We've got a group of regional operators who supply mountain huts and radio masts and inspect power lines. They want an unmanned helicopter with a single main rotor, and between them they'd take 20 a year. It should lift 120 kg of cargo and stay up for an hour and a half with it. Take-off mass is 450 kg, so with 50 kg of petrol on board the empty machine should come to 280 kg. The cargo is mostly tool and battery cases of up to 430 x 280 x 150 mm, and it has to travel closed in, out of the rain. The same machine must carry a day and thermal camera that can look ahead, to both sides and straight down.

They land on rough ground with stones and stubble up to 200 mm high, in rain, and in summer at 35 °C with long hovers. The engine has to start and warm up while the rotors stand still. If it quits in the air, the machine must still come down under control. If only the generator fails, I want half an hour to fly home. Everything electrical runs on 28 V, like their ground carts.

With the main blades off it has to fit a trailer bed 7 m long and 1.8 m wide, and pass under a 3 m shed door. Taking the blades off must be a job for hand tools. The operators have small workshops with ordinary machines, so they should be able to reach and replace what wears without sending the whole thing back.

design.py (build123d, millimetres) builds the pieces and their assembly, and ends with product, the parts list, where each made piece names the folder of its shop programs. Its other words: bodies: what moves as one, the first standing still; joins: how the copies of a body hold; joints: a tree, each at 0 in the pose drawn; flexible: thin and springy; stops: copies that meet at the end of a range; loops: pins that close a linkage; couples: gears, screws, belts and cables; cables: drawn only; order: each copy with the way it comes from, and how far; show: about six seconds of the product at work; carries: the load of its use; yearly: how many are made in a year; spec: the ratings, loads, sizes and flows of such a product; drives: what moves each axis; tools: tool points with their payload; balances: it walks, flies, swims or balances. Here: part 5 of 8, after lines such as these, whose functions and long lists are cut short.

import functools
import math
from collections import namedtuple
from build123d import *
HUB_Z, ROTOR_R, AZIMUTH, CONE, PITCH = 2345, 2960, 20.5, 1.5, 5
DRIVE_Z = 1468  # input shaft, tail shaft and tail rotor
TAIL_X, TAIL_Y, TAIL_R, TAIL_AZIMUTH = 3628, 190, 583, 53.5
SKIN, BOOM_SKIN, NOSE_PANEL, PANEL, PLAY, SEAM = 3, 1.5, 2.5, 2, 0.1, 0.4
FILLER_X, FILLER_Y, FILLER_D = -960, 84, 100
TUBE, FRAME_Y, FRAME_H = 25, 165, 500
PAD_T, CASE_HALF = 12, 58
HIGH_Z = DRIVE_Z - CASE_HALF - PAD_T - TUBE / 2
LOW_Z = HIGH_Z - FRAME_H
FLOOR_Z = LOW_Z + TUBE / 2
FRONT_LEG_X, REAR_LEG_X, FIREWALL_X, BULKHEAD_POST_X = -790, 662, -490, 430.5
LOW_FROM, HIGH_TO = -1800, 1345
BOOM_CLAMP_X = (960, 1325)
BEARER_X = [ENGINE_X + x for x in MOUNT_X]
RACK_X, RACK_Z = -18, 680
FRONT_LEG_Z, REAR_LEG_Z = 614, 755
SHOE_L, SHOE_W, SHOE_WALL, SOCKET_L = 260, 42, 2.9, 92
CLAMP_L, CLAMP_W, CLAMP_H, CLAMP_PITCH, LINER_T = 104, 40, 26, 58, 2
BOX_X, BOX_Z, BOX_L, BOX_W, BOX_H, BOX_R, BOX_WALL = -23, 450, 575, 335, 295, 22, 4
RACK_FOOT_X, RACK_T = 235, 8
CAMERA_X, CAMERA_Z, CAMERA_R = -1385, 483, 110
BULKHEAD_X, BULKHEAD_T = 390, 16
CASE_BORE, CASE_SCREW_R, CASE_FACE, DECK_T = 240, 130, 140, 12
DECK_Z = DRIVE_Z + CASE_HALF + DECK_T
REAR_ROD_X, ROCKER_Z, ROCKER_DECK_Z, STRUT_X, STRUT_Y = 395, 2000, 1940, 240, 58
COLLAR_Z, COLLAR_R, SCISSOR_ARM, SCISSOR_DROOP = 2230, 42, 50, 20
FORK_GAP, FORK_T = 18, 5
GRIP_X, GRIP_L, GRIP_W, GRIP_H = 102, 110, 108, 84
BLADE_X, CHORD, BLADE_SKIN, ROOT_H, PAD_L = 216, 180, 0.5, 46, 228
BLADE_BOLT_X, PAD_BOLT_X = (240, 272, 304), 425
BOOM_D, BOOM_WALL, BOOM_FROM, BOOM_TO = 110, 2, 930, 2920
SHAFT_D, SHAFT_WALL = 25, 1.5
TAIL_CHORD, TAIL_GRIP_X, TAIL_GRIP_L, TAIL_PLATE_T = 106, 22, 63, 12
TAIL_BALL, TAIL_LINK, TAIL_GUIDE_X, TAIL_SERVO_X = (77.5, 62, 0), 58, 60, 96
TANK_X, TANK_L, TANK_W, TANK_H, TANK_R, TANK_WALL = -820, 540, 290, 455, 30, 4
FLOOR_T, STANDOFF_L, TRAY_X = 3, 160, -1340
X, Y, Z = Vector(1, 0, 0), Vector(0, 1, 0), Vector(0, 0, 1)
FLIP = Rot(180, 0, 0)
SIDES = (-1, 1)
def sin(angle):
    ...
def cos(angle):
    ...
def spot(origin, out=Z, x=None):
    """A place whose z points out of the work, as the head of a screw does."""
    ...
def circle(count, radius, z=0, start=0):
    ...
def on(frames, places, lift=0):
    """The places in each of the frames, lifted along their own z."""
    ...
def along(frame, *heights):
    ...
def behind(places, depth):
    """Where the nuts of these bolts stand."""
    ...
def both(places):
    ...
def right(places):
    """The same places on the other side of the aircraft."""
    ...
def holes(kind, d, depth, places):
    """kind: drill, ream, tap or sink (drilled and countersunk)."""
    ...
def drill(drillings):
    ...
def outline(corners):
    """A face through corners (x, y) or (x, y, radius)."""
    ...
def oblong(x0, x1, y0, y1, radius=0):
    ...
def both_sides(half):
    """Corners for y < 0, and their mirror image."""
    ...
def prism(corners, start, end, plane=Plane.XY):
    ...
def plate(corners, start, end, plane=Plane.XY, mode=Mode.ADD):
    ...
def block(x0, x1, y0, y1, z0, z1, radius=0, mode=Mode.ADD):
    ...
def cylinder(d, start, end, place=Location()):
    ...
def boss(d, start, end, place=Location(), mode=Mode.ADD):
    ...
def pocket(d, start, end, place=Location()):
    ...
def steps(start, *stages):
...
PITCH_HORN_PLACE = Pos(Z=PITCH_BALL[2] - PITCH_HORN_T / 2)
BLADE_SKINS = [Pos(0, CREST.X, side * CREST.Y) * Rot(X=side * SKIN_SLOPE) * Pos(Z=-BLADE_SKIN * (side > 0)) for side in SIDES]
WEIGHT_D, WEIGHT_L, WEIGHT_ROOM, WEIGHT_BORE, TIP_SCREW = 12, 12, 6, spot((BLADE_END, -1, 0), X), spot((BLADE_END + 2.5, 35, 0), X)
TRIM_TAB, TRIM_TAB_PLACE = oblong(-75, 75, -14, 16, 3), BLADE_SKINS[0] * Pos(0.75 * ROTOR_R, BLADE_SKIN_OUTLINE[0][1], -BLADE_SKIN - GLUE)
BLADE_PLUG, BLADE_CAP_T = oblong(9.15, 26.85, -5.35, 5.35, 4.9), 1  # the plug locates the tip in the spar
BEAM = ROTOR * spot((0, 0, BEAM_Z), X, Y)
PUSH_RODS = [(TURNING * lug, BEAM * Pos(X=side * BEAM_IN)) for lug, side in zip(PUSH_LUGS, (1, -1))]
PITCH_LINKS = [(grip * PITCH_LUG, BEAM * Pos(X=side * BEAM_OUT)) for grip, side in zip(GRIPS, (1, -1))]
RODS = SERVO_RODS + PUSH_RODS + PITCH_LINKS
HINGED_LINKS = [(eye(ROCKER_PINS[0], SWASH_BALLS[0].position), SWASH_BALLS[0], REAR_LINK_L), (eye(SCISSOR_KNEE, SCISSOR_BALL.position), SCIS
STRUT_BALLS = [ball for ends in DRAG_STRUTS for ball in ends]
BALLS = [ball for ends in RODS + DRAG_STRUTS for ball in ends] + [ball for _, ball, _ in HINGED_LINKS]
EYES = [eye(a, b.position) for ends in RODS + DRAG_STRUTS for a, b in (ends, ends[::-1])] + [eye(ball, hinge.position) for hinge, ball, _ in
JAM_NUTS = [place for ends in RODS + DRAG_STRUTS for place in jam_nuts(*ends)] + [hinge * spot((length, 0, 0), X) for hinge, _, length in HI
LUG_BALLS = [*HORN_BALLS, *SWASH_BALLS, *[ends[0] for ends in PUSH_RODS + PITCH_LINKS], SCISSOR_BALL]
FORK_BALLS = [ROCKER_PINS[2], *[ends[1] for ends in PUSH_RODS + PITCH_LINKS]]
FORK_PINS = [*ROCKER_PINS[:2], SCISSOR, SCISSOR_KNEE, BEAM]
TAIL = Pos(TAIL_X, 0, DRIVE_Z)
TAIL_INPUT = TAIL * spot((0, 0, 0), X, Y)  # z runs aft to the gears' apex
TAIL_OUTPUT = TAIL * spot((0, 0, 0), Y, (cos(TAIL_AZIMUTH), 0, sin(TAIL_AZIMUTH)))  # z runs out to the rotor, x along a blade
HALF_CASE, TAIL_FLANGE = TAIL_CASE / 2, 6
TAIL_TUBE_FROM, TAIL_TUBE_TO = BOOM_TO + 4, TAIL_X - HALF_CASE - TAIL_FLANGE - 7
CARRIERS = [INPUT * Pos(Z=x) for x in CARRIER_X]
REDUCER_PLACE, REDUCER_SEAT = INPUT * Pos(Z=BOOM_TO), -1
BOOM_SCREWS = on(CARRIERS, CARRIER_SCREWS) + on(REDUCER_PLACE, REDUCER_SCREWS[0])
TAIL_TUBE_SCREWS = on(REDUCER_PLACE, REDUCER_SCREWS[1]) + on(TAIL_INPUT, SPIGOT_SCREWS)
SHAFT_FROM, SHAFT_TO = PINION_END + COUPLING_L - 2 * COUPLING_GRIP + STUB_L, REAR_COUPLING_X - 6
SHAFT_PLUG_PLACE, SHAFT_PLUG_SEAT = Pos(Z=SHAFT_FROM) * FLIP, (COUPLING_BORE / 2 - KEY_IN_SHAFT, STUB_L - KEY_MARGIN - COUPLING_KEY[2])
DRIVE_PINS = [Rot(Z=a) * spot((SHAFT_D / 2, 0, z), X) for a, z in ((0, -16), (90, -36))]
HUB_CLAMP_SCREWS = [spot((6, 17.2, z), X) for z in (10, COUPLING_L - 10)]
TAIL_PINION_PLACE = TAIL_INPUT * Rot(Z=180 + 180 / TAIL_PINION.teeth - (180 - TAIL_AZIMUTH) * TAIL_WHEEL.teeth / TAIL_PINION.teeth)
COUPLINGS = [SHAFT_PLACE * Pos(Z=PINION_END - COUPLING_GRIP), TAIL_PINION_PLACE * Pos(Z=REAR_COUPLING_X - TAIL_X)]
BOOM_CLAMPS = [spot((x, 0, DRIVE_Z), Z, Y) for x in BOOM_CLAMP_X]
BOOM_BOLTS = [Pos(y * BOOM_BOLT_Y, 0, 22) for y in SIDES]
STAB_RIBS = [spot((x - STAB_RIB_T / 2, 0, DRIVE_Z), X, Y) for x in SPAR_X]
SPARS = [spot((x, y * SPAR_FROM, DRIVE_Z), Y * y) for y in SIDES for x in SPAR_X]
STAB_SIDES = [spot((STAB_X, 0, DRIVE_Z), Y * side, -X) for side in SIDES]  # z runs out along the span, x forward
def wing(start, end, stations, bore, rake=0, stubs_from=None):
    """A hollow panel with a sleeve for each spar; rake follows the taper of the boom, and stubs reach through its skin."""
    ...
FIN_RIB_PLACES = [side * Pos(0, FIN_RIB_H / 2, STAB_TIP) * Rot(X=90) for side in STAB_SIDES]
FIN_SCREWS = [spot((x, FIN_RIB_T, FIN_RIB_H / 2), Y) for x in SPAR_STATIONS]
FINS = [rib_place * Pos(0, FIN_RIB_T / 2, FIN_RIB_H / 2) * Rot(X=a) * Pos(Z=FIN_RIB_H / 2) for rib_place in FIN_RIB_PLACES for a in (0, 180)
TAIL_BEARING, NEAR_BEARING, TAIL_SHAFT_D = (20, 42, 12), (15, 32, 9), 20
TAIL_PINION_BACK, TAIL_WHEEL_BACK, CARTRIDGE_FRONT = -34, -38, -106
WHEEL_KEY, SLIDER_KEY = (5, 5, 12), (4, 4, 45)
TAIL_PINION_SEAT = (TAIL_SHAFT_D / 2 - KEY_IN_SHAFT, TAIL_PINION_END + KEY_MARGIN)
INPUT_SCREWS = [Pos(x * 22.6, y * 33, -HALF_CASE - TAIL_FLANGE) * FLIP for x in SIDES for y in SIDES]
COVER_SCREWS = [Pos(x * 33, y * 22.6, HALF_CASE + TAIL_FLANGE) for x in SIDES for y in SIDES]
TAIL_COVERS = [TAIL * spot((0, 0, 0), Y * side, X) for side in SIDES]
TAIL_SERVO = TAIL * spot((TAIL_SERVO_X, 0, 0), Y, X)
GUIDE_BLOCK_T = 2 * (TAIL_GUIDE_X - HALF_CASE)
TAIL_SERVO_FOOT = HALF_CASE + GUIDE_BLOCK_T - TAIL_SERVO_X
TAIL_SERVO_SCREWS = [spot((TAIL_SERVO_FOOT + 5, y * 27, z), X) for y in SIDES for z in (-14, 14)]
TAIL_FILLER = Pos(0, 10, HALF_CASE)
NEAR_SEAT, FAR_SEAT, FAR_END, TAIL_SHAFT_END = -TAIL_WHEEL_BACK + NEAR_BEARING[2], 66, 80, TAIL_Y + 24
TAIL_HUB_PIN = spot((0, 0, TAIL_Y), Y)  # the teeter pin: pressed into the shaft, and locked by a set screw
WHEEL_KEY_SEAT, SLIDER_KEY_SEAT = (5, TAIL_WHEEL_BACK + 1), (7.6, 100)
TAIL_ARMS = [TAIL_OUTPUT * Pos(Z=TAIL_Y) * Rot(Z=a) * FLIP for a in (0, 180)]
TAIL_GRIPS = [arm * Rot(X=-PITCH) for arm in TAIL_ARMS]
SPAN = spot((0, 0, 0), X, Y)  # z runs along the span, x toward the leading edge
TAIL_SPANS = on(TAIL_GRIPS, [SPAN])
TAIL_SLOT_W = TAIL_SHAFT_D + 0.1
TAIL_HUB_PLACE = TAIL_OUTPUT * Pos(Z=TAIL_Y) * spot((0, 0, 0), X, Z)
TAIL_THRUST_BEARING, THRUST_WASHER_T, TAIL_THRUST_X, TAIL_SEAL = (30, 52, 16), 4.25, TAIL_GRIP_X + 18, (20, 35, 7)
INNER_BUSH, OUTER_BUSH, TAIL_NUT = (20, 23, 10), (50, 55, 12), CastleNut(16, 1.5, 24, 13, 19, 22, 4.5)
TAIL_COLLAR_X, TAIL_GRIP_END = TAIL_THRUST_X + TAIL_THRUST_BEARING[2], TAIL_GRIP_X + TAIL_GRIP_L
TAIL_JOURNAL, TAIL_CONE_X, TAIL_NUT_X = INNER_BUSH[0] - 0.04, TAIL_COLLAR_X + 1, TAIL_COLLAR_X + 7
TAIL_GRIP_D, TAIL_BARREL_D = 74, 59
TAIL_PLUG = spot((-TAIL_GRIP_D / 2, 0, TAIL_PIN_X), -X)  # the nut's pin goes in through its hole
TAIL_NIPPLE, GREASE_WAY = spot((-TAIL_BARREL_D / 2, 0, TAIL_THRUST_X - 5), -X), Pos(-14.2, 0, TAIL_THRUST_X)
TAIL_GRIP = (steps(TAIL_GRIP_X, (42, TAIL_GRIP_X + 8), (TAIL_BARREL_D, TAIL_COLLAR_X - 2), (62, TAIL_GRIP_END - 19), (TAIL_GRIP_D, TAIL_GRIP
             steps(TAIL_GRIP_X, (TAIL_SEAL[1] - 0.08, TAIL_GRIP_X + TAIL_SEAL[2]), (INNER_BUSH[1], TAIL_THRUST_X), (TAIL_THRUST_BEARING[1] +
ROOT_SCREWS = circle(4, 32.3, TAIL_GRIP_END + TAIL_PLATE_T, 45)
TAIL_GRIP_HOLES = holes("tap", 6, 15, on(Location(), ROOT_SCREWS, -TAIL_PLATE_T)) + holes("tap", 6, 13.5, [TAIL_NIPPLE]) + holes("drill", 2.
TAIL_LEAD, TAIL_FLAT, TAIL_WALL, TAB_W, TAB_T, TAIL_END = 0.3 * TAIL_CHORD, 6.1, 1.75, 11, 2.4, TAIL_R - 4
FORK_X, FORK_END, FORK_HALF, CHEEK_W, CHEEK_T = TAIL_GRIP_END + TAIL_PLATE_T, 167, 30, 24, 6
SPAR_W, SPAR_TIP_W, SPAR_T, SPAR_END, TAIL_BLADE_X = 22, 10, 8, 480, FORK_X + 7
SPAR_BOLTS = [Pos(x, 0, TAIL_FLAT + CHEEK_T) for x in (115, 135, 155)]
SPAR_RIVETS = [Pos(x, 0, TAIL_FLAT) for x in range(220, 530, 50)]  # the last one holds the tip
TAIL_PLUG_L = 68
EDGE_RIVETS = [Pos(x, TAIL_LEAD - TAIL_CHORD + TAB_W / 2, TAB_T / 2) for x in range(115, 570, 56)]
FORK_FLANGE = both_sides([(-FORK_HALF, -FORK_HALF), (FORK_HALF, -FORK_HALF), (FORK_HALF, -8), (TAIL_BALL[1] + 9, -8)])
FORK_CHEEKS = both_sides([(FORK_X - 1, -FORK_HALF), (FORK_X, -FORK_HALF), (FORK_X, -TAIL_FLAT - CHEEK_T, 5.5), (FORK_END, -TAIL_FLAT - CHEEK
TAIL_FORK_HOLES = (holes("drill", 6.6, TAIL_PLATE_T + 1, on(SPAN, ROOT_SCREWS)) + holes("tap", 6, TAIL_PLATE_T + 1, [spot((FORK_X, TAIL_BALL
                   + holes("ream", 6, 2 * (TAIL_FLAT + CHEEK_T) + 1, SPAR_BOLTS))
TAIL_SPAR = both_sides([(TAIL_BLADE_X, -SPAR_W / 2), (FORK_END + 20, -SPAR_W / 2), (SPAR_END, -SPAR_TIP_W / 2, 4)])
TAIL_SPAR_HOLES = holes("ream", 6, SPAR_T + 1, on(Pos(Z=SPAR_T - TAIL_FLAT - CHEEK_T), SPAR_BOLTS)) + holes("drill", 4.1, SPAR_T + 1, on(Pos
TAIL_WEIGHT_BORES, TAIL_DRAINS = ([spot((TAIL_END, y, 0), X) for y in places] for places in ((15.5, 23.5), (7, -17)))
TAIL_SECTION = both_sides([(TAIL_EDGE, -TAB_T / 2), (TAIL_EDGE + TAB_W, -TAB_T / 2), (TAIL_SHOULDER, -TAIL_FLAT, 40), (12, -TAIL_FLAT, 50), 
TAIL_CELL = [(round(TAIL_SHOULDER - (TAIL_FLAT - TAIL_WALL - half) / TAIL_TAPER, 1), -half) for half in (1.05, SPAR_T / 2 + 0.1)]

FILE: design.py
def make_tail_blade_tip():
    with BuildPart() as part:
        plate(TAIL_SECTION, TAIL_END, TAIL_R, Plane.YZ)
        block(TAIL_END - TAIL_PLUG_L, TAIL_END, -SPAR_W / 2, SPAR_W / 2, -SPAR_T / 2, SPAR_T / 2)
        drill(holes("drill", 4.2, 13, SPAR_RIVETS[-1:]))
        add([cylinder(4, -TAIL_PLUG_L - 1, 5, place) for place in TAIL_DRAINS] + [cylinder(5.2, 0, 5, place) for place in TAIL_WEIGHT_BORES], mode=Mode.SUBTRACT)  # the cell drains through and behind the plug
    return part.part


def make_tail_blade_cap():
    """Closes the cell at the root, behind the glued spar."""
    (rear, low), (knee, high) = TAIL_CELL
    with BuildPart() as part:
        plate(both_sides([(rear - 3, low - 1), (knee, high - 1.2), (-SPAR_W / 2 + 1, high - 1.2)]), TAIL_BLADE_X - 1.5, TAIL_BLADE_X, Plane.YZ)
        plate(both_sides([(rear + 0.15, low + 0.15), (knee, high + 0.15), (-SPAR_W / 2 - 0.15, high + 0.15)]), TAIL_BLADE_X, TAIL_BLADE_X + 8, Plane.YZ)
    return part.part


def make_tail_grip():
    return round_piece(*TAIL_GRIP, TAIL_GRIP_HOLES)


def make_tail_fork():
    with BuildPart() as part:
        plate(FORK_FLANGE, TAIL_GRIP_END, FORK_X, Plane.YZ)
        plate(FORK_CHEEKS, -CHEEK_W / 2, CHEEK_W / 2, Plane.XZ)
        drill(TAIL_FORK_HOLES)
    return part.part


def make_tail_spar():
    return flat_piece(TAIL_SPAR, SPAR_T, drillings=TAIL_SPAR_HOLES)


# ---- Tail pitch control
TAIL_HORN_BALLS = [grip * spot(TAIL_BALL, -X) for grip in TAIL_GRIPS]
YOKE_DROP = round(TAIL_LINK - TAIL_BALL[1] * sin(PITCH), 1)
YOKE_BALLS = [arm * spot((*TAIL_BALL[:2], YOKE_DROP), X) for arm in TAIL_ARMS]
TAIL_LINKS = list(zip(TAIL_HORN_BALLS, YOKE_BALLS))
YOKE_Z, YOKE_T, SLIDER_BEARING = TAIL_Y - YOKE_DROP, 12, (30, 42, 7)
TAIL_LUG = TAIL_ROD_END.width / 2 + BALL_SPACER
SLIDER_FROM = YOKE_Z - 28
SLIDER = (steps(SLIDER_FROM, (29.94, SLIDER_FROM + SLIDER_BEARING[2]), (33.5, YOKE_Z - YOKE_T / 2), (30.09, YOKE_Z + YOKE_T / 2)), steps(SLIDER_FROM, (TAIL_SHAFT_D + 0.05, YOKE_Z + YOKE_T / 2)))
YOKE_HALF = [(-18, -22, 20), (TAIL_BALL[0] - TAIL_LUG - 20, -TAIL_BALL[1] - 7, 6), (TAIL_BALL[0] - TAIL_LUG, -TAIL_BALL[1] - 7), (TAIL_BALL[0] - TAIL_LUG, -TAIL_BALL[1] + 8, 2), (26, -22, 12)]
YOKE = [*YOKE_HALF, *[(-c[0], -c[1], *c[2:]) for c in YOKE_HALF]]
YOKE_PLACE = TAIL_OUTPUT * Pos(Z=YOKE_Z - YOKE_T / 2)
YOKE_HOLES = holes("tap", 6, 13, on(YOKE_PLACE.inverse(), YOKE_BALLS, -TAIL_LUG))
PITCH_RING_T = 10
PITCH_RING = both_sides([(-27, -31, 25), (TAIL_SERVO_X + 10, -9, 8)])
PITCH_RING_PLACE = TAIL * spot((0, SLIDER_FROM - 3, 0), Y, X)
PITCH_RING_BORE = SLIDER_BEARING[1] + 0.08
PITCH_RING_HOLES = holes("drill", 6.6, PITCH_RING_T + 1, [Pos(TAIL_SERVO_X, 0, PITCH_RING_T)]) + holes("drill", 10.5, PITCH_RING_T + 1, [Pos(TAIL_GUIDE_X, 0, PITCH_RING_T)])
# The blades push back with up to 780 N. The guide rod takes the moment of the servo's offset, and the slider's bearing only the thrust.
TAIL_GUIDE = TAIL * spot((TAIL_GUIDE_X, 0, 0), Y, X)
GUIDE_BUSH, GUIDE_BLOCK_FROM, GUIDE_BLOCK_TO = (20, 23, 20), -34, 80
GUIDE_ROD_D, GUIDE_ROD_TO = GUIDE_BUSH[0] - 0.07, SLIDER_FROM - 3
GUIDE_ROD = steps(GUIDE_BLOCK_FROM, (GUIDE_ROD_D, GUIDE_ROD_TO))
GUIDE_ROD_HOLES = holes("tap", 10, 18, [Pos(Z=GUIDE_ROD_TO)]) + holes("drill", 13, 90, [Pos(Z=GUIDE_BLOCK_FROM) * FLIP])
GUIDE_BLOCK = both_sides([(GUIDE_BLOCK_FROM, -16, 2), (-22, -16, 5.5), (-22, -33, 4), (22, -33, 4), (22, -16, 5.5), (GUIDE_BLOCK_TO, -16, 2)])
GUIDE_BLOCK_HOLES = (holes("drill", 5.2, GUIDE_BLOCK_T + 1, on(TAIL.inverse() * TAIL_SERVO, TAIL_SERVO_SCREWS, -5))
                     + holes("ream", GUIDE_BUSH[1], GUIDE_BLOCK_TO - GUIDE_BLOCK_FROM + 1, [spot((TAIL_GUIDE_X, GUIDE_BLOCK_TO, 0), Y)]))


def make_guide_block():
    with BuildPart() as part:
        plate(GUIDE_BLOCK, HALF_CASE, HALF_CASE + GUIDE_BLOCK_T, Plane.YZ)
        drill(GUIDE_BLOCK_HOLES)
    return part.part


def make_pitch_slider():
    with BuildPart() as part:
        turn(*SLIDER)
        keyway(SLIDER_KEY[0] + 0.06, 11.9, SLIDER_FROM, YOKE_Z + YOKE_T)
    return part.part


def make_pitch_yoke():
    with BuildPart() as part:
        plate(YOKE, 0, YOKE_T)
        pocket(30, 0, YOKE_T)
        drill(YOKE_HOLES)
    return part.part


def make_pitch_ring():
    with BuildPart() as part:
        plate(PITCH_RING, 0, PITCH_RING_T)
        pocket(38, 0, PITCH_RING_T)
        pocket(PITCH_RING_BORE, 3, PITCH_RING_T)
        drill(PITCH_RING_HOLES)
    return part.part


def make_guide_rod():
    return round_piece(GUIDE_ROD, None, GUIDE_ROD_HOLES)


VANE_X, VANE_T = 3748, 4
VANE_ARM_SCREWS = [Pos(x, 0, -HALF_CASE - VANE_T) * FLIP for x in (-11, 11)]


def make_tail_servo_case():
    with BuildPart() as part:
        block(TAIL_SERVO_FOOT, 21, -22, 22, -HALF_CASE, 72, 3)
        block(TAIL_SERVO_FOOT, TAIL_SERVO_FOOT + 5, -33, 33, -22, 22)
        pocket(12.1, -20, 73)
        drill(holes("drill", 5.2, 5, TAIL_SERVO_SCREWS))
        for place in VANE_ARM_SCREWS:
            pocket(5, -14, 0, place)
    return part.part


def make_tail_servo_rod():
    with BuildPart() as part:
        turn(steps(5, (12, SLIDER_FROM - 3)), steps(5, (0, SLIDER_FROM - 17), (6, SLIDER_FROM - 3)))
    return part.part


VANE_PLACE = spot((VANE_X, 0, DRIVE_Z), Y, -X)
VANE_STATIONS = (-30, -80)
VANE_SCREWS = [VANE_PLACE * Pos(x, 0, -HALF_CASE - VANE_T) * FLIP for x in VANE_STATIONS]
VANE_ARM_PLACE = TAIL_SERVO * Pos(Z=-HALF_CASE - VANE_T)
VANE_ARM = oblong(-19, VANE_X - TAIL_X - TAIL_SERVO_X + 90, -8, 8, 7)
VANE_ARM_WINDOWS = [round_window(p.position.X, 0, 5.3) for p in VANE_ARM_SCREWS + on(VANE_ARM_PLACE.inverse(), VANE_SCREWS)]


def make_tail_vane():
    return wing(-HALF_CASE, 70, VANE_STATIONS, 3.8)


def make_vane_arm():
    return flat_piece(VANE_ARM, VANE_T, VANE_ARM_WINDOWS)


# ======== Floor, tank and avionics

FLOOR_TOP = FLOOR_Z + FLOOR_T
FLOOR_SCREWS = [Pos(x, y * FLOOR_SCREW_Y, FLOOR_TOP) for x in (*LOW_CROSS_X[:4], FIREWALL_X) for y in SIDES]
NECK_X, NECK_D, NECK_H, VENT_X, OUTLET_X, WELL_D, WELL_H = FILLER_X - TANK_X, 52, 165, -60, 150, 120, 11
BAND_W, BAND_T, BAND_Y, BAND_FOOT = 24, 1, 41, 26
BAND_BOLTS = [Pos(TANK_X + x * (TANK_L / 2 + 20), y * BAND_Y, FLOOR_TOP + BAND_T) for x in SIDES for y in SIDES]
POSTS = [Pos(CAMERA_X + x * 55, y * 110, FLOOR_Z) for x in SIDES for y in SIDES]
TRAY_POSTS = [Pos(TRAY_X + x * 150, y * 128, FLOOR_TOP) for x in SIDES for y in SIDES]
STANDOFFS = TRAY_POSTS + on(POSTS, [FLIP])
Device = namedtuple("Device", "place length width height")
# The batteries stand in the tip of the nose, where they balance the tail
MAIN_BATTERY, BACKUP_BATTERY = Device(Pos(-1790, 0, FLOOR_TOP), 230, 170, 135), Device(Pos(-1603, 50, FLOOR_TOP) * Rot(Z=90), 100, 110, 95)
STARTER_RELAY = Device(Pos(-1610, -85, FLOOR_TOP) * Rot(Z=90), 70, 54, 45)
TRAY_T, TRAY_MOUNT = 3, 20
TRAY_Z = FLOOR_TOP + STANDOFF_L + TRAY_MOUNT
TRAY_TOP = TRAY_Z + TRAY_T
NAVIGATOR, MODEM, ENGINE_CONTROL = (Device(Pos(x, y, TRAY_TOP), *size) for x, y, size in ((-1465, 0, (60, 60, 36)), (-1400, 84, (90, 56, 28)), (-1400, -84, (100, 56, 38))))
POWER_BOARD, FLIGHT_BOARD = Device(Pos(-1250, -56, TRAY_TOP + 10), 130, 100, 1.6), Device(Pos(-1250, 60, TRAY_TOP + 10), 100, 80, 1.6)
SWITCHES, SWITCH_DEPTH = right(SWITCH_SEATS), 27


def unit_screws(unit):
    return [Pos(x * (unit.length / 2 + 7), 0, 3) for x in SIDES]


def board_screws(board):
    return [Pos(x * (board.length / 2 - 5), y * (board.width / 2 - 5), board.height) for x in SIDES for y in SIDES]


def boxed(unit, sockets=1):
    """A bought unit in its case, with two ears and its sockets on top."""
    with BuildPart() as part:
        block(-unit.length / 2, unit.length / 2, -unit.width / 2, unit.width / 2, 0, unit.height, 5)
        block(-unit.length / 2 - 14, unit.length / 2 + 14, -12, 12, 0, 3, 5)
        for k in range(sockets):
            boss(14, unit.height, unit.height + 10, Pos(unit.length / 2 - 14, 36 * (k - (sockets - 1) / 2)))
        drill(holes("drill", 5.5, 3, unit_screws(unit)))
    return part.part


# Plugs, from the middle of their board
POWER_PLUGS = {"generator": (-53, 28), "battery": (-53, 4), "master": (-13, 17), "engine": (53, 21), "servos": (53, -3), "avionics": (53, -27), "backup": (-54, -18), "stop": (7, -12)}
FLIGHT_PLUGS = {"supply": (-42, 17), "speed": (-42, 0), "clutch": (-42, -19), "drives": (42, 20), "sensors": (42, 4), "modem": (42, -10), "camera": (42, -24)}
POWER_FUSES, XT60_PITCH = [(-33.6, 28), (-33.6, 4), (38.4, 31), (38.4, 7), (38.4, -17), (15, -20)], 7.2
POWER_PINS = [round_window(x + side * XT60_PITCH / 2, y, 4.5) for x, y in list(POWER_PLUGS.values())[:6] for side in SIDES] + [round_window(x, y, 2.4) for x, y in POWER_FUSES]


def bare_board(board, pins=()):
    return flat_piece(oblong(-board.length / 2, board.length / 2, -board.width / 2, board.width / 2), board.height, [round_window(p.position.X, p.position.Y, 3.2) for p in board_screws(board)] + list(pins))


def make_power_board():
    return bare_board(POWER_BOARD, POWER_PINS)


def make_flight_board():
    return bare_board(FLIGHT_BOARD)


BATTERY_BOLTS = [p for unit in (MAIN_BATTERY, BACKUP_BATTERY, STARTER_RELAY) for p in on(unit.place, unit_screws(unit))]
UNIT_BOLTS = [p for unit in (NAVIGATOR, MODEM, ENGINE_CONTROL) for p in on(unit.place, unit_screws(unit))]
BOARD_SCREWS = [p for board in (POWER_BOARD, FLIGHT_BOARD) for p in on(board.place, board_screws(board))]
FLOOR_CABLE, LOOM_HOLE = Pos(CAMERA_X, 90, FLOOR_Z), 25
FLOOR = both_sides([(-1926, -92, 12), (LOW_FROM - 20, 6 - BAY_W / 2, 30), (FIREWALL_X + TUBE / 2 - 2, 6 - BAY_W / 2, 8)])
FLOOR_WINDOWS = (windows(FLOOR_SCREWS, 5.2) + windows(BAND_BOLTS + POSTS + TRAY_POSTS, 6.6) + windows(BATTERY_BOLTS, 5.5) + windows([FLOOR_CABLE], LOOM_HOLE)
                 + [oblong(-1320, -1204, -50, 50, 20), oblong(-1030, -860, -90, 90, 30), round_window(TANK_X + OUTLET_X, 0, WELL_D + 0.8)])
TRAY = oblong(TRAY_X - 172, TRAY_X + 166, -142, 142, 12)
TRAY_CABLE = Pos(-1370, 0, TRAY_Z)
TRAY_WINDOWS = windows(TRAY_POSTS, 6.6) + windows(UNIT_BOLTS, 5.5) + windows(BOARD_SCREWS, 3.4) + windows([TRAY_CABLE], LOOM_HOLE) + [oblong(-1298, -1202, -90, -22, 12), oblong(-1284, -1216, 36, 84, 12)]


def make_toggle_switch():
    with BuildPart() as part:
        block(-8, 8, -14, 14, -SWITCH_DEPTH, -SKIN - 2)
        boss(15, -SKIN - 2, -SKIN - PLAY)
        boss(12, -SKIN - PLAY, 9)
        turn([(4, 9), (6, 26)], edge=0)
    return part.part


def make_switch_nut():
    with BuildPart() as part:
        hexagon(15, 0, 2.5)
        pocket(12, 0, 2.5)
    return part.part


def make_floor():
    return flat_piece(FLOOR, FLOOR_T, FLOOR_WINDOWS)


def make_tray():
    return flat_piece(TRAY, TRAY_T, TRAY_WINDOWS)


HOOD_HALF, HOOD_H, HOOD_WALL, HOOD_FOOT_T = 118, 125, 1.2, 2
TRAY_SCREWS = on(TRAY_POSTS, [Pos(Z=TRAY_TOP + HOOD_FOOT_T - FLOOR_TOP)])


def make_hood():
    """Keeps drips off the boards; the cables leave it aft."""
    start, end = TRAY[0][0], TRAY[1][0]
    with BuildPart() as part:
        plate([(start, TRAY_TOP), (end, TRAY_TOP), (end, TRAY_TOP + HOOD_H), (start + 50, TRAY_TOP + HOOD_H, 20), (start, TRAY_TOP + HOOD_H - 50, 20)], -HOOD_HALF, HOOD_HALF, Plane.XZ)
        offset(amount=-HOOD_WALL, openings=[part.faces().sort_by(Axis.Z)[0], part.faces().sort_by(Axis.X)[-1]])
        for place in TRAY_SCREWS:
            add(prism(oblong(-12, 12, -11, 11, 3), -HOOD_FOOT_T, 0).moved(place))
        drill(holes("drill", 6.6, HOOD_FOOT_T, TRAY_SCREWS))
    return part.part


def board_post():
    with BuildPart() as part:
        hexagon(5.5, 0, 10)
        pocket(3, 0, 10)
    return part.part


TANK = Pos(TANK_X, 0, FLOOR_TOP + TANK_H / 2)
NECK, TANK_PORTS = Pos(NECK_X, FILLER_Y, TANK_H / 2 + NECK_H), [Pos(x, 0, TANK_H / 2) for x in (OUTLET_X, VENT_X)]
TANK_HOLES = holes("drill", 30, TANK_WALL + 1, [NECK, *TANK_PORTS])
PUMP, VENT = on(TANK, TANK_PORTS, 3)


def tank_shape(inset):
    body = rounded_box(TANK_L - 2 * inset, TANK_W - 2 * inset, TANK_H - 2 * inset, TANK_R - inset)
    well = cylinder(WELL_D - 2 * inset, inset - TANK_H / 2 - WELL_H, 0, Pos(X=OUTLET_X))  # under the pump; it locates the tank in the floor
    well = well.fillet(7 - inset, well.edges().sort_by(Axis.Z)[:1])
    with BuildPart() as part:
        add(body)
        boss(NECK_D - 2 * inset, 0, TANK_H / 2 + NECK_H - inset, Pos(NECK_X, FILLER_Y))
        for z, radius in ((TANK_H / 2 + NECK_H - inset, 7 - inset), (TANK_H / 2 - inset, 4 + inset)):
            fillet([e for e in part.edges().filter_by(GeomType.CIRCLE) if abs(e.radius - NECK_D / 2 + inset) < 0.01 and abs(e.arc_center.Z - z) < 0.01], radius)
        add(well)
        if inset:
            fillet([e for e in part.edges().filter_by(GeomType.CIRCLE) if abs(e.radius - WELL_D / 2 + inset) < 0.01 and abs(e.arc_center.Z + TANK_H / 2 - inset) < 0.01], inset - 0.1)
    return part.part


def make_fuel_tank():
    outer, room = tank_shape(0), tank_shape(TANK_WALL)
    with BuildPart() as part:
        add(outer)
        add(room, mode=Mode.SUBTRACT)
        drill(TANK_HOLES)
    return part.part


def make_fuel_cap():
    return round_piece(steps(-14, (29, -10), (33, -TANK_WALL), (30.6, 0), (52, 16)), edge=2)  # as tightened


def make_vent_valve():
    return round_piece(steps(-40, (22, -16), (26.5, -TANK_WALL - 6), (25, 0), (44, 6), (12, 22)))


CUP_FLOOR_Z, CUP_WALL = (TANK * NECK).position.Z - 30, 2
CUP_DRAIN = Pos(FILLER_X - 39, FILLER_Y, CUP_FLOOR_Z - 14) * FLIP

def make_filler_cup():
    """It is set into the skin round the tank's neck, and what is spilt runs overboard through its drain."""
    middle, span = Pos(FILLER_X, -FILLER_Y), (FILLER_X - 120, FILLER_X + 120)
    drain = Pos(CUP_DRAIN.position.X, -FILLER_Y, CUP_DRAIN.position.Z)
    with BuildPart() as part:
        add(cylinder(FILLER_D + 38, DRIVE_Z, 1700, middle) - half_body(*span, PLAY))
        boss(FILLER_D - 1, CUP_FLOOR_Z, 1700, middle)
        add(half_body(*span, PLAY + PANEL), mode=Mode.INTERSECT)
        boss(9, 0, 15, drain)
        pocket(FILLER_D - 1 - 2 * CUP_WALL, CUP_FLOOR_Z + CUP_WALL, 1700, middle)
        pocket(NECK_D + 8, CUP_FLOOR_Z, 1700, middle)
        pocket(6, 0, 20, drain)
        drill(panel_holes(FILLER_SEATS))
    return other_hand(part.part)


def make_fuel_pump():
    """With strainer and level sender; its neck squeezes the grommet by a sixth, and a bead catches under it."""
    return round_piece(steps(-TANK_H - 4, (24, -TANK_H + 92), (12, -16), (26.5, -TANK_WALL - 6), (25, 0), (56, 6), (14, 24)))


BAND_BEND = 4


def band_path():
    top = TANK_R + BAND_T / 2
    side = TANK_H - TANK_R - BAND_T / 2 - BAND_BEND
    start = Vector(-TANK_L / 2 - BAND_T / 2 - BAND_BEND - BAND_FOOT, 0, BAND_T / 2)
    return Plane(start, x_dir=X, z_dir=-Y), [BAND_FOOT, (90, BAND_BEND), side, (-90, top), TANK_L - 2 * TANK_R, (-90, top), side, (90, BAND_BEND), BAND_FOOT]


BAND_HOLES = holes("drill", 6.6, 2, [Pos(x * (TANK_L / 2 + 20), 0, BAND_T) for x in SIDES])


def make_tank_band():
    return bent(band_path(), outline(oblong(-BAND_T / 2, BAND_T / 2, -BAND_W / 2, BAND_W / 2)), BAND_HOLES)


# ======== Camera

STANDOFF_HOLES = rod_holes(STANDOFF_L, 6, 22)
CHIN_T = TRAY_T
CHIN_Z = FLOOR_Z - STANDOFF_L - TRAY_MOUNT - CHIN_T
CAMERA = Pos(CAMERA_X, 0, CAMERA_Z)
CAMERA_SCREWS = [Pos(CAMERA_X, 0, 0) * p for p in circle(4, 58, CHIN_Z + CHIN_T, 45)]
CHIN_PLATE = oblong(CAMERA_X - 70, CAMERA_X + 70, -124, 124, 14)
CHIN_WINDOWS = windows(POSTS, 6.6) + windows(CAMERA_SCREWS, 5.5) + [round_window(CAMERA_X, 0, 70)]
PAN_Z, CHEEK_Y = 140, 68


def make_camera_base():
    top = CHIN_Z - CAMERA_Z
    with BuildPart() as part:
        turn(steps(PAN_Z + 0.5, (148, top), (22, top + 16)), steps(PAN_Z + 0.5, (60.1, PAN_Z + 20), (80, PAN_Z + 30), (0, top + 16)), edge=2)
        for place in on(CAMERA.inverse(), CAMERA_SCREWS):
            pocket(5, -CHIN_T - 14, 0, place)
    return part.part


def make_camera_yoke():
    with BuildPart() as part:
        turn([(0, -CAMERA_R), (2 * CAMERA_R, 0, CAMERA_R), (2 * CAMERA_R * cos(28), CAMERA_R * sin(28), CAMERA_R), (142, 108), (138, PAN_Z)], [(0, -CAMERA_R), (0, PAN_Z)], edge=0)
        plate([(-130, -130), (130, -130), (130, 100), (-130, 100)], -CHEEK_Y - 0.5, CHEEK_Y + 0.5, Plane.XZ, Mode.SUBTRACT)
        pocket(2 * CAMERA_R + 2, -CHEEK_Y - 0.5, CHEEK_Y + 0.5, ALONG_Y)
        turn(steps(PAN_Z, (60, PAN_Z + 20.1), (79, PAN_Z + 29.9)), edge=0)
        pocket(40.1, -CHEEK_Y - 16, CHEEK_Y + 16, ALONG_Y)
    return part.part


def make_stand_off():
    return rod(12, STANDOFF_L, STANDOFF_HOLES)


def make_chin_plate():
    return flat_piece(CHIN_PLATE, CHIN_T, CHIN_WINDOWS)


LENSES = [spot((-CAMERA_R + 22, y, z), -X) for y, z in ((-24, 8), (30, 16), (24, -28))]


def make_camera_ball():
    with BuildPart() as part:
        Sphere(CAMERA_R)
        block(-CAMERA_R + 18, CAMERA_R, -CHEEK_Y, CHEEK_Y, -CAMERA_R, CAMERA_R, mode=Mode.INTERSECT)
        boss(40, -CHEEK_Y - 15, CHEEK_Y + 15, ALONG_Y)
        for place, d in zip(LENSES, (54, 36, 24)):
            pocket(d, 0, 10, place)
    return part.part


def make_altimeter():
    with BuildPart() as part:
        block(-30, 30, -17, 17, -14, 10, 3)
        for x in SIDES:
            pocket(22, 7, 10, Pos(X=x * 14))
    return part.part


# ======== Assembly

PLACES = {
    # Frame
    "Low longeron": [spot((LOW_FROM, y * FRAME_Y, LOW_Z), X, -Z) for y in SIDES],
    "High longeron": [spot((HIGH_FROM, y * FRAME_Y, HIGH_Z), X, -Z) for y in SIDES],
    "Cross tube": CROSS_TUBES,
    "Post": uprights(FRONT_LEG_X) + uprights(FIREWALL_X),
    "Bulkhead post": uprights(BULKHEAD_POST_X),
    "Rear post": uprights(REAR_LEG_X),
    "Nose diagonal": diagonal_places(*DIAGONALS["Nose"]),
    "Tank diagonal": diagonal_places(*DIAGONALS["Tank"]),
    "Front diagonal": diagonal_places(*DIAGONALS["Front"]),
    "Rear diagonal": diagonal_places(*DIAGONALS["Rear"]),
    "Tail diagonal": diagonal_places(*DIAGONALS["Tail"]),
    "Front leg post": uprights(FRONT_LEG_X, FRONT_LEG_Z + CLAMP_H + PAD_T),
    "Rear leg post": uprights(REAR_LEG_X, REAR_LEG_Z + CLAMP_H + PAD_T),
    "Rack hanger": uprights(RACK_X, RACK_Z - 16),
    "Frame sleeve": both(RIB_BOLTS) + both(on(SILENCER_BOLTS, [Pos(Z=-TUBE - 4)])) + on(RADIATOR, RADIATOR_BOLTS, -TUBE),
    "Hanger sleeve": on(RACKS, [Pos(Z=RACK_T)]),
    "Frame pad": FRAME_PADS,
    "Frame lug": FRAME_LUGS,
    "Leg pad": on(LEG_MOUNTS, [Pos(Z=CLAMP_H)]),
    "Engine bearer": [spot((x, 0, FLOOR_Z - BEARER_T), Z, Y) for x in BEARER_X],
    "Boom brace": [Pos(sum(BOOM_CLAMP_X) / 2, 0, HIGH_Z - TUBE / 2 - BRACE_T)],
    "Firewall": [FIREWALL_PLACE],
    "Firewall wing": WINGS,
    "Grommet": on(FIREWALL_PLACE, FIREWALL_GROMMETS),
    "Firewall screw": on(FIREWALL_PLACE, FIREWALL_SCREWS) + [FIREWALL_PLACE * Pos(X=shift) * place for shift in (0, 2 * FRAME_Y) for place in WING_SCREWS],
    # Landing gear
    "Front cross tube": [Pos(X=FRONT_LEG_X)],
    "Rear cross tube": [Pos(X=REAR_LEG_X)],
    "Skid left": SKIDS[:1],
    "Skid right": SKIDS[1:],
    "Runner": SKIDS,
    "Skid plug": on(SKIDS, SKID_ENDS),
    "Shoe channel": SHOES,
    "Shoe socket": on(SHOES, [Pos(Z=SHOE_TOP)]),
    "Shoe gusset": on(SHOES, GUSSETS),
    "Skid bolt": on(SHOES, SKID_BOLTS),
    "Skid nut": behind(on(SHOES, SKID_BOLTS), SHOE_W),
    "Leg bolt": on(SHOES, [LEG_BOLT]),
    "Leg nut": behind(on(SHOES, [LEG_BOLT]), SHOE_W),
    "Leg clamp": LEG_MOUNTS + on(LEG_MOUNTS, [FLIP]),
    "Leg liner": LEG_MOUNTS + on(LEG_MOUNTS, [FLIP]),
    "Clamp screw": behind(on(LEG_MOUNTS, CLAMP_BOLTS), CLAMP_H),
    # Rack and box
    "Rack frame": RACKS,
    "Rack bolt": on(RACKS, [Pos(Z=RACK_T + TUBE)]),
    "Rack nut": on(RACKS, [FLIP]),
    "Drag strut": [rod_place(*ends) for ends in DRAG_STRUTS],
    "Strut bolt": behind([ends[0] for ends in DRAG_STRUTS], HORN_Z + RACK_T),
    "Strut nut": on([ends[0] for ends in DRAG_STRUTS], [Pos(Z=ROD_END.width / 2)]),
    "Strut screw": on([ends[1] for ends in DRAG_STRUTS], [Pos(Z=ROD_END.width / 2)]),
    "Box foot": BOX_FEET,
    "Foot bolt": on(BOX_FEET, [FOOT_BOLT], RACK_T),
    "Cargo box": [BOX],
    "Backing plate": on(BOX_FEET, [Pos(Z=-BOX_WALL - BACKING_T)]),
    "Box screw": on(BOX_FEET, FOOT_SCREWS, BOX_WALL + BACKING_T),
    "Box door": [DOOR_FACE],
    "Hinge box leaf": on(DOOR_FACE, HINGES),
    "Latch base": on(DOOR_FACE, LATCHES),
    "Box rivet": on(DOOR_FACE, on(HINGES, BOX_LEAF_RIVETS) + on(LATCHES, LATCH_RIVETS)),
    "Door rivet": on(DOOR_FACE, on(HINGES, DOOR_LEAF_RIVETS)),
    # Engine
    "Engine": [ENGINE],
    "Crankshaft": [ENGINE * CRANK],
    "Engine mount": on(ENGINE_MOUNTS, [Pos(Z=MOUNT_H) * FLIP]),
    "Mount screw": behind(ENGINE_MOUNTS, BEARER_T),
    "Silencer": [Location()],
    "Silencer bolt": SILENCER_BOLTS,
    "Silencer nut": behind(SILENCER_BOLTS, TUBE + 4),
    "Port panel": [PORT_PANEL],
    "Port sleeve": on(PORT_PANEL, PORT_SLEEVES),
    "Port screw": on(PORT_PANEL, PORT_PANEL_SCREWS),
    "Turbo blanket": [MANIFOLD],
    "Radiator": [RADIATOR],
    "Radiator screw": on(RADIATOR, RADIATOR_BOLTS),
    "Fan": on(RADIATOR, FANS),
    "Fan screw": on(RADIATOR, on(FANS, FAN_SCREWS)),
    "Front cowl": [RADIATOR],
    "Rear cowl": [RADIATOR],
    "Cowl screw": on(RADIATOR, COWL_SCREWS),
    "Cowl grommet": [RADIATOR * COWL_CABLE],
    # Belt stage
    "Engine pulley": [CRANK],
    "Disc shaft": [CRANK],
    "Crank screw": on(CRANK, DISC_SHAFT_SCREWS),
    "Axle bearing inner": along(CRANK, *AXLE_BEARING_X),
    "Pulley axle": [CRANK],
    "Axle spacer": [CRANK],
    "Axle screw": on(CRANK, AXLE_SCREWS),
    "Rotor pulley": [SHAFT_PLACE],
    "Pulley hub": [SHAFT_PLACE],
    "Pulley cover": along(SHAFT_PLACE, HUB_TO),
    "Pulley screw": on(SHAFT_PLACE, PULLEY_SCREWS),
    "Support washer": along(SHAFT_PLACE, SHOULDER_X),
    "Pulley bearing inner": along(SHAFT_PLACE, HUB_FROM, REAR_BEARING_X),
    "Freewheel inner": along(SHAFT_PLACE, FREEWHEEL_X),
    "Input key": [PINION_PLACE * Pos(PINION_KEY_FLOOR, 0, PINION_KEY_Z)],
    "Pulley key": [SHAFT_PLACE * Pos(OUTER_KEY_FLOOR, 0, FREEWHEEL_X + 1)],
    "Belt": [spot((x, 0, 0), X, Y) for x in GROOVES_X],
    "Idler": [IDLER],
    "Idler bearing inner": along(IDLER, IDLER_FROM, IDLER_TO - IDLER_BEARING[2]),
    "Idler spacer": [IDLER],
    "Idler axle": [IDLER],
    "Idler bolt": [IDLER * Pos(Z=IDLER_FROM - 2.5) * FLIP],
    "Idler washer": along(IDLER, IDLER_FROM - 2.5),
    "Idler arm": along(IDLER_PIVOT, ARM_X),
    "Arm pin": [IDLER_PIVOT],
    "Arm washer": along(IDLER_PIVOT, ARM_PIN_X - ARM_WASHER[2]),
    "Arm screw": [IDLER_PIVOT * Pos(Z=ARM_PIN_X - ARM_WASHER[2]) * FLIP],
    "Clutch actuator": [CLUTCH_FOOT],
    "Clutch actuator rod": [CLUTCH_TIP],
    "Clutch pin": [CLUTCH_TIP, CLUTCH_FOOT],
    "Clutch screw": behind([CLUTCH_TIP, CLUTCH_FOOT], CLUTCH_OFFSET + BULKHEAD_T),
    "Stud washer": on([CLUTCH_TIP, CLUTCH_FOOT], [Pos(Z=EYE_HALF)]),
    "Clutch nut": on([CLUTCH_TIP, CLUTCH_FOOT], [Pos(Z=EYE_HALF + 1.6)]),
    "Bulkhead": [BULKHEAD_PLACE],
    "Bulkhead screw": BULKHEAD_BOLTS,
    "Steady bearing inner": along(INPUT, STEADY_X),
    "Steady housing": [INPUT],
    "Housing screw": on(INPUT, HOUSING_SCREWS),
    "Steady sleeve": [SHAFT_PLACE],
    "Shaft nut": [SHAFT_PLACE * Pos(Z=NUT_X), CRANK * Pos(Z=AXLE_BEARING_X[0]) * FLIP],
    # Main gearbox
    "Gear case": [CASE],
    "Case screw": on(CASE, CASE_FEET),
    "Sump": [CASE],
    "Sump screw": on(CASE, SUMP_SCREWS),
    "Sump seal": along(CASE, 2.8 - CASE_HALF),
    "Oil plug": [TAIL * TAIL_FILLER],
    "Drain plug": [CASE * DRAIN],
    "Filler plug": [FILLER],
    "Speed pickup": [CASE * PICKUP],
    "Mast": [MAST],
    "Mast plug": along(MAST, *MAST_PLUGS_Z),
    "Mast slinger": along(MAST, SLINGER_Z),
    "Crown wheel": [CASE * MAST],
    "Crown hub": [CASE * MAST],
    "Crown screw": on(CASE * MAST, CROWN_SCREWS),
    "Crown pin": on(CASE * MAST, CROWN_PINS, -71),
    "Mast spacer": [CASE * MAST],
    "Mast bearing cup": [CASE * Pos(Z=SUMP_SEAT), Pos(Z=UPPER_BEARING_Z) * FLIP],
    "Pinion shaft": [PINION_PLACE],
    "Pinion bearing cup": [INPUT * Pos(Z=PINION_BACK + PINION_BEARING[2]) * FLIP, INPUT * Pos(Z=PINION_BACK + PINION_SPAN - PINION_BEARING[2])],
    "Pinion cartridge": [INPUT],
    "Cartridge screw": on(INPUT, CARTRIDGE_SCREWS),
    "Mesh shim": along(INPUT, CASE_FACE),
    "Seal sleeve": [SHAFT_PLACE],
    "Cone spacer": [SHAFT_PLACE],
    "Shaft seal": [INPUT * Pos(Z=CARTRIDGE_END - 8), Pos(Z=CAP_SEAL_Z)],
    "Deck": [DECK_PLACE],
    "Deck screw": on(Pos(Z=DECK_Z), LID_SCREWS),
    "Deck dowel": on(DECK_PLACE, LID_DOWELS, -10),
    "Tower": [Location()],
    "Tower seal": [Pos(Z=TOWER_SEAL_Z + TOWER_SEAL[2]) * FLIP],
    "Grease nipple": [TOWER_NIPPLE, *on(GRIPS, [GRIP_NIPPLE]), *on(TAIL_SPANS, [TAIL_NIPPLE])],
    "Tower screw": TOWER_SCREWS,
    "Tower cap": [Location()],
    "Tower cap screw": CAP_SCREWS,
    "Cap shim": [Pos(Z=TOWER_TOP)],
    "Guide tube": [Pos(Z=GUIDE_FOOT)],
    # Swashplate and controls
    "Servo": SERVOS,
    "Servo output": HORNS,
    "Servo screw": on(SERVOS, SERVO_SCREWS),
    "Servo horn": on(HORNS, [Pos(Z=HORN_Z)]),
    "Horn screw": on(HORNS, HORN_SCREWS),
    "Servo shelf": [SHELF_PLACE],
    "Shelf screw": SHELF_SCREWS,
    "Deck strut": STRUTS,
    "Deck strut screw": behind(STRUTS, DECK_T) + STRUT_HEAD_SCREWS,
    "Rocker deck": [Pos(Z=ROCKER_DECK_Z)],
    "Rocker stand": [ROCKER],
    "Stand screw": on(Pos(Z=ROCKER_DECK_Z), STAND_SCREWS),
    "Rocker plate": fork(ROCKER),
    "Scissor plate": fork(SCISSOR),
    "Beam plate": fork(BEAM),
    "Rear link": [HINGED_LINKS[0][0]],
    "Scissor link": [HINGED_LINKS[1][0]],
    "Scissor collar": along(MAST, COLLAR_Z),
    "Collar pin": on(MAST * Pos(Z=COLLAR_Z), [COLLAR_PIN], -63),
    "Fork sleeve": FORK_PINS,
    "Fork bolt": on(FORK_PINS + FORK_BALLS, [Pos(Z=FORK_GAP / 2 + FORK_T)]),
    "Fork nut": behind(FORK_PINS + FORK_BALLS, FORK_GAP / 2 + FORK_T),
    "Swash ball": [SWASH],
    "Fixed ring": [SWASH],
    "Socket cap": [SWASH],
    "Socket screw": on(SWASH, SOCKET_SCREWS),
    "Swash bearing inner": along(SWASH, -SWASH_BEARING[2] / 2),
    "Turning ring": [TURNING],
    "Retainer": along(TURNING, -SWASH_BEARING[2] / 2 - RETAINER_T),
    "Retainer screw": on(TURNING, RETAINER_SCREWS),
    "Rear rod": [rod_place(*ends) for ends in RODS[:1]],
    "Servo rod": [rod_place(*ends) for ends in RODS[1:3]],
    "Push rod": [rod_place(*ends) for ends in PUSH_RODS],
    "Pitch link": [rod_place(*ends) for ends in PITCH_LINKS],
    "Rod end": EYES,
    "Rod end ball": BALLS,
    "Jam nut": JAM_NUTS,
    "Ball spacer": on(LUG_BALLS + STRUT_BALLS, [Pos(Z=-HORN_Z)]) + on(FORK_BALLS, [Pos(Z=-HORN_Z), Pos(Z=HORN_Z) * FLIP]),
    "Ball screw": on(LUG_BALLS, [Pos(Z=ROD_END.width / 2)]),
    # Rotor head and blades
    "Trunnion": [TRUNNION],
    "Trunnion pin": on(TRUNNION, TRUNNION_PINS, -74),
    "Bumper": [ROTOR],
    "Post bush": [ROTOR],
    "Beam post": [ROTOR],
    "Hub plate": HUB_SIDES,
    "Teeter housing": HUB_SIDES,
    "Teeter bush": on(HUB_SIDES, [TEETER_BORE], -0.5),
    "Bush screw": on(HUB_SIDES, BUSH_SCREWS),

    "Hub bolt": on(HUB_SIDES, HUB_BOLTS),
    "Spindle block": ARMS,
    "Spindle": on(GRIPS, [SPINDLE_PLACE]),
    "Spindle washer": on(GRIPS, along(SPINDLE_PLACE, WASHER_X)),
    "Spindle nut": on(GRIPS, along(SPINDLE_PLACE, SPINDLE_NUT_X)),
    "Spindle pin": on(GRIPS, [spot((SPINDLE_PIN_X, 18, 0), -Y)]),
    "Grip spacer": on(GRIPS, [SPINDLE_PLACE]),
    "Grip bearing cup": on(ARMS, [SPAN * Pos(Z=GRIP_X + GRIP_BEARING[2]) * FLIP]),
    "Thrust bearing cup": on(ARMS, along(SPAN, THRUST_X)),
    "Blade grip": GRIPS,
    "Grip seal": on(GRIPS, [SPAN * Pos(Z=SEAL_X + GRIP_SEAL[2]) * FLIP]),
    "Grip cap": on(GRIPS, along(SPAN, GRIP_END - GRIP_CAP_T)),
    "Blade strap": on(GRIPS, [Location(), FLIP]),
    "Strap bolt": on(GRIPS, STRAP_BOLTS),
    "Strap nut": behind(on(GRIPS, STRAP_BOLTS), GRIP_H + 2 * STRAP_T),
    "Pitch horn": on(GRIPS, [PITCH_HORN_PLACE]),
    "Pitch horn screw": on(GRIPS, HORN_BOLTS),
    "Blade spar": GRIPS,
    "Blade skin": on(GRIPS, BLADE_SKINS),
    "Blade core": GRIPS,
    "Upper root pad": GRIPS,
    "Lower root pad": GRIPS,
    "Blade tip": GRIPS,
    "Blade cap": on(GRIPS, [spot((BLADE_X - BLADE_CAP_T, 0, 0), X, Y)]),
    "Tip screw": on(GRIPS, [TIP_SCREW]),
    "Balance screw": on(GRIPS, along(WEIGHT_BORE, *[-k * WEIGHT_L for k in range(WEIGHT_ROOM // 2)])),
    "Trim tab": on(GRIPS, [TRIM_TAB_PLACE]),
    "Blade bolt": on(GRIPS, BLADE_BOLTS),
    "Blade nut": behind(on(GRIPS, BLADE_BOLTS), 2 * STRAP_SEAT),
    "Pad bolt": on(GRIPS, [Pos(PAD_BOLT_X, 0, ROOT_H / 2)]),
    "Pad nut": on(GRIPS, [Pos(PAD_BOLT_X, 0, -ROOT_H / 2) * FLIP]),
    # Boom and stabiliser
    "Boom tube": along(INPUT, BOOM_FROM),
    "Boom reducer": [REDUCER_PLACE],
    "Tail tube": along(INPUT, TAIL_TUBE_FROM),
    "Boom saddle": BOOM_CLAMPS,
    "Boom cap": BOOM_CLAMPS,
    "Boom bolt": on(BOOM_CLAMPS, BOOM_BOLTS),
    "Bearing carrier": CARRIERS,
    "Shaft bearing inner": on(CARRIERS, [Pos(Z=4)]) + along(REDUCER_PLACE, REDUCER_SEAT),
    "Boom screw": BOOM_SCREWS + TAIL_TUBE_SCREWS,
    "Tail drive shaft": along(SHAFT_PLACE, SHAFT_FROM),
    "Shaft plug": [SHAFT_PLACE * SHAFT_PLUG_PLACE],
    "Drive plug": along(SHAFT_PLACE, SHAFT_TO),
    "Drive pin": on(on(SHAFT_PLACE, [SHAFT_PLUG_PLACE, Pos(Z=SHAFT_TO)]), DRIVE_PINS, -SHAFT_D + 0.5),
    "Coupling key": [frame * Pos(floor, 0, z) for frame, (floor, z) in ((PINION_PLACE, PINION_END_SEAT), (SHAFT_PLACE * SHAFT_PLUG_PLACE, SHAFT_PLUG_SEAT), (TAIL_PINION_PLACE, TAIL_PINION_SEAT))],
    "Front coupling": COUPLINGS[:1],
    "Rear coupling": COUPLINGS[1:],
    "Coupling screw": on(COUPLINGS[0], HUB_CLAMP_SCREWS) + on(COUPLINGS[1], HUB_CLAMP_SCREWS[1:]),
    "Stabiliser rib": STAB_RIBS,
    "Stabiliser spar": SPARS,
    "Spar plug": SPARS,
    "Stabiliser root": STAB_SIDES,
    "Stabiliser panel": STAB_SIDES,
    "Fin rib": FIN_RIB_PLACES,
    "Fin screw": on(FIN_RIB_PLACES, FIN_SCREWS),
    "Fin": FINS,
    # Tail gearbox and tail rotor
    "Tail case": [TAIL],
    "Tail cartridge": [TAIL_INPUT],
    "Tail cartridge screw": on(TAIL_INPUT, INPUT_SCREWS),
    "Tail pinion": [TAIL_PINION_PLACE],
    "Tail pinion spacer": [TAIL_INPUT],
    "Tail pinion sleeve": [TAIL_INPUT],
    "Tail pinion bearing inner": along(TAIL_INPUT, CARTRIDGE_FRONT, TAIL_PINION_BACK - TAIL_BEARING[2]),
    "Tail wheel": [TAIL_OUTPUT],
    "Wheel key": [TAIL_OUTPUT * Pos(WHEEL_KEY_SEAT[0], 0, WHEEL_KEY_SEAT[1])],
    "Tail rotor shaft": [TAIL_OUTPUT],
    "Near cover": TAIL_COVERS[:1],
    "Far cover": TAIL_COVERS[1:],
    "Cover screw": on(TAIL_COVERS, COVER_SCREWS),
    "Near bearing inner": along(TAIL_OUTPUT, -NEAR_SEAT),
    "Far bearing inner": along(TAIL_OUTPUT, FAR_SEAT - TAIL_BEARING[2]),
    "Tail seal": along(TAIL_OUTPUT, FAR_END - 8),
    "Pitch slider": [TAIL_OUTPUT],
    "Slider key": [TAIL_OUTPUT * Pos(SLIDER_KEY_SEAT[0], 0, SLIDER_KEY_SEAT[1])],
    "Slider bearing inner": along(TAIL_OUTPUT, SLIDER_FROM),
    "Pitch ring": [PITCH_RING_PLACE],
    "Pitch yoke": [YOKE_PLACE],
    "Tail servo": [TAIL_SERVO],
    "Tail servo rod": [TAIL_SERVO],
    "Tail servo screw": on(TAIL_SERVO, TAIL_SERVO_SCREWS),
    "Pitch ring screw": [PITCH_RING_PLACE * PITCH_RING_HOLES[0].place],
    "Guide block": [TAIL],
    "Guide bush": along(TAIL_GUIDE, GUIDE_BLOCK_FROM + 17, GUIDE_BLOCK_TO - GUIDE_BUSH[2]),
    "Guide rod": [TAIL_GUIDE],
    "Guide screw": [PITCH_RING_PLACE * PITCH_RING_HOLES[1].place],
    "Tail hub": [TAIL_HUB_PLACE],
    "Tail hub pin": [TAIL_OUTPUT * TAIL_HUB_PIN * Pos(Z=-20)],
    "Tail set screw": along(TAIL_OUTPUT, TAIL_SHAFT_END),
    "Tail teeter bush": [TAIL_HUB_PLACE * spot((0, y * (TAIL_SLOT_W / 2 + 0.3), 0), Y * y) for y in SIDES],
    "Tail grip": TAIL_SPANS,
    "Tail grip bush": on(TAIL_SPANS, [Pos(Z=TAIL_THRUST_X - INNER_BUSH[2] - 0.7)]),
    "Collar bush": on(TAIL_SPANS, [Pos(Z=TAIL_COLLAR_X)]),
    "Tail thrust washer": on(TAIL_SPANS, [Pos(Z=TAIL_THRUST_X)]),
    "Tail thrust cage": on(TAIL_SPANS, [Pos(Z=TAIL_THRUST_X + THRUST_WASHER_T)]),
    "Tail collar": TAIL_SPANS,
    "Tail spindle nut": on(TAIL_SPANS, [Pos(Z=TAIL_NUT_X) * Rot(Z=90)]),
    "Tail spindle pin": on(TAIL_SPANS, [TAIL_PLUG], -TAIL_GRIP_D / 2 - 12),
    "Grip plug": on(TAIL_SPANS, [TAIL_PLUG]),
    "Tail grip seal": on(TAIL_SPANS, [Pos(Z=TAIL_GRIP_X + TAIL_SEAL[2]) * FLIP]),
    "Tail fork": TAIL_GRIPS,
    "Root screw": on(TAIL_SPANS, ROOT_SCREWS),
    "Tail spar": on(TAIL_GRIPS, [Pos(Z=-SPAR_T / 2)]),
    "Tail blade": TAIL_GRIPS,
    "Tail blade tip": TAIL_GRIPS,
    "Tail blade cap": TAIL_GRIPS,
    "Tail balance screw": on(TAIL_GRIPS, TAIL_WEIGHT_BORES[:1]),
    "Spar bolt": on(TAIL_GRIPS, SPAR_BOLTS),
    "Spar nut": behind(on(TAIL_GRIPS, SPAR_BOLTS), 2 * (TAIL_FLAT + CHEEK_T)),
    "Spar rivet": on(TAIL_GRIPS, SPAR_RIVETS),
    "Edge rivet": on(TAIL_GRIPS, EDGE_RIVETS),
    "Horn eye": [eye(a, b.position) for a, b in TAIL_LINKS],
    "Horn ball": TAIL_HORN_BALLS,
    "Yoke eye": [eye(b, a.position) for a, b in TAIL_LINKS],
    "Yoke ball": YOKE_BALLS,
    "Tail jam nut": [eye(b, a.position) * spot((TAIL_ROD_END.reach - 6, 0, 0), X) for a, b in TAIL_LINKS],
    "Tail ball spacer": on(TAIL_HORN_BALLS + YOKE_BALLS, [Pos(Z=-TAIL_LUG)]),
    "Tail ball screw": on(TAIL_HORN_BALLS + YOKE_BALLS, [Pos(Z=TAIL_ROD_END.width / 2)]),
    "Vane arm": [VANE_ARM_PLACE],
    "Vane arm screw": on(TAIL_SERVO, VANE_ARM_SCREWS),
    "Tail vane": [VANE_PLACE],
    "Vane screw": VANE_SCREWS,
    # Tank, avionics and camera
    "Floor": [Pos(Z=FLOOR_Z)],
    "Floor screw": FLOOR_SCREWS,
    "Loom grommet": [FLOOR_CABLE, TRAY_CABLE],
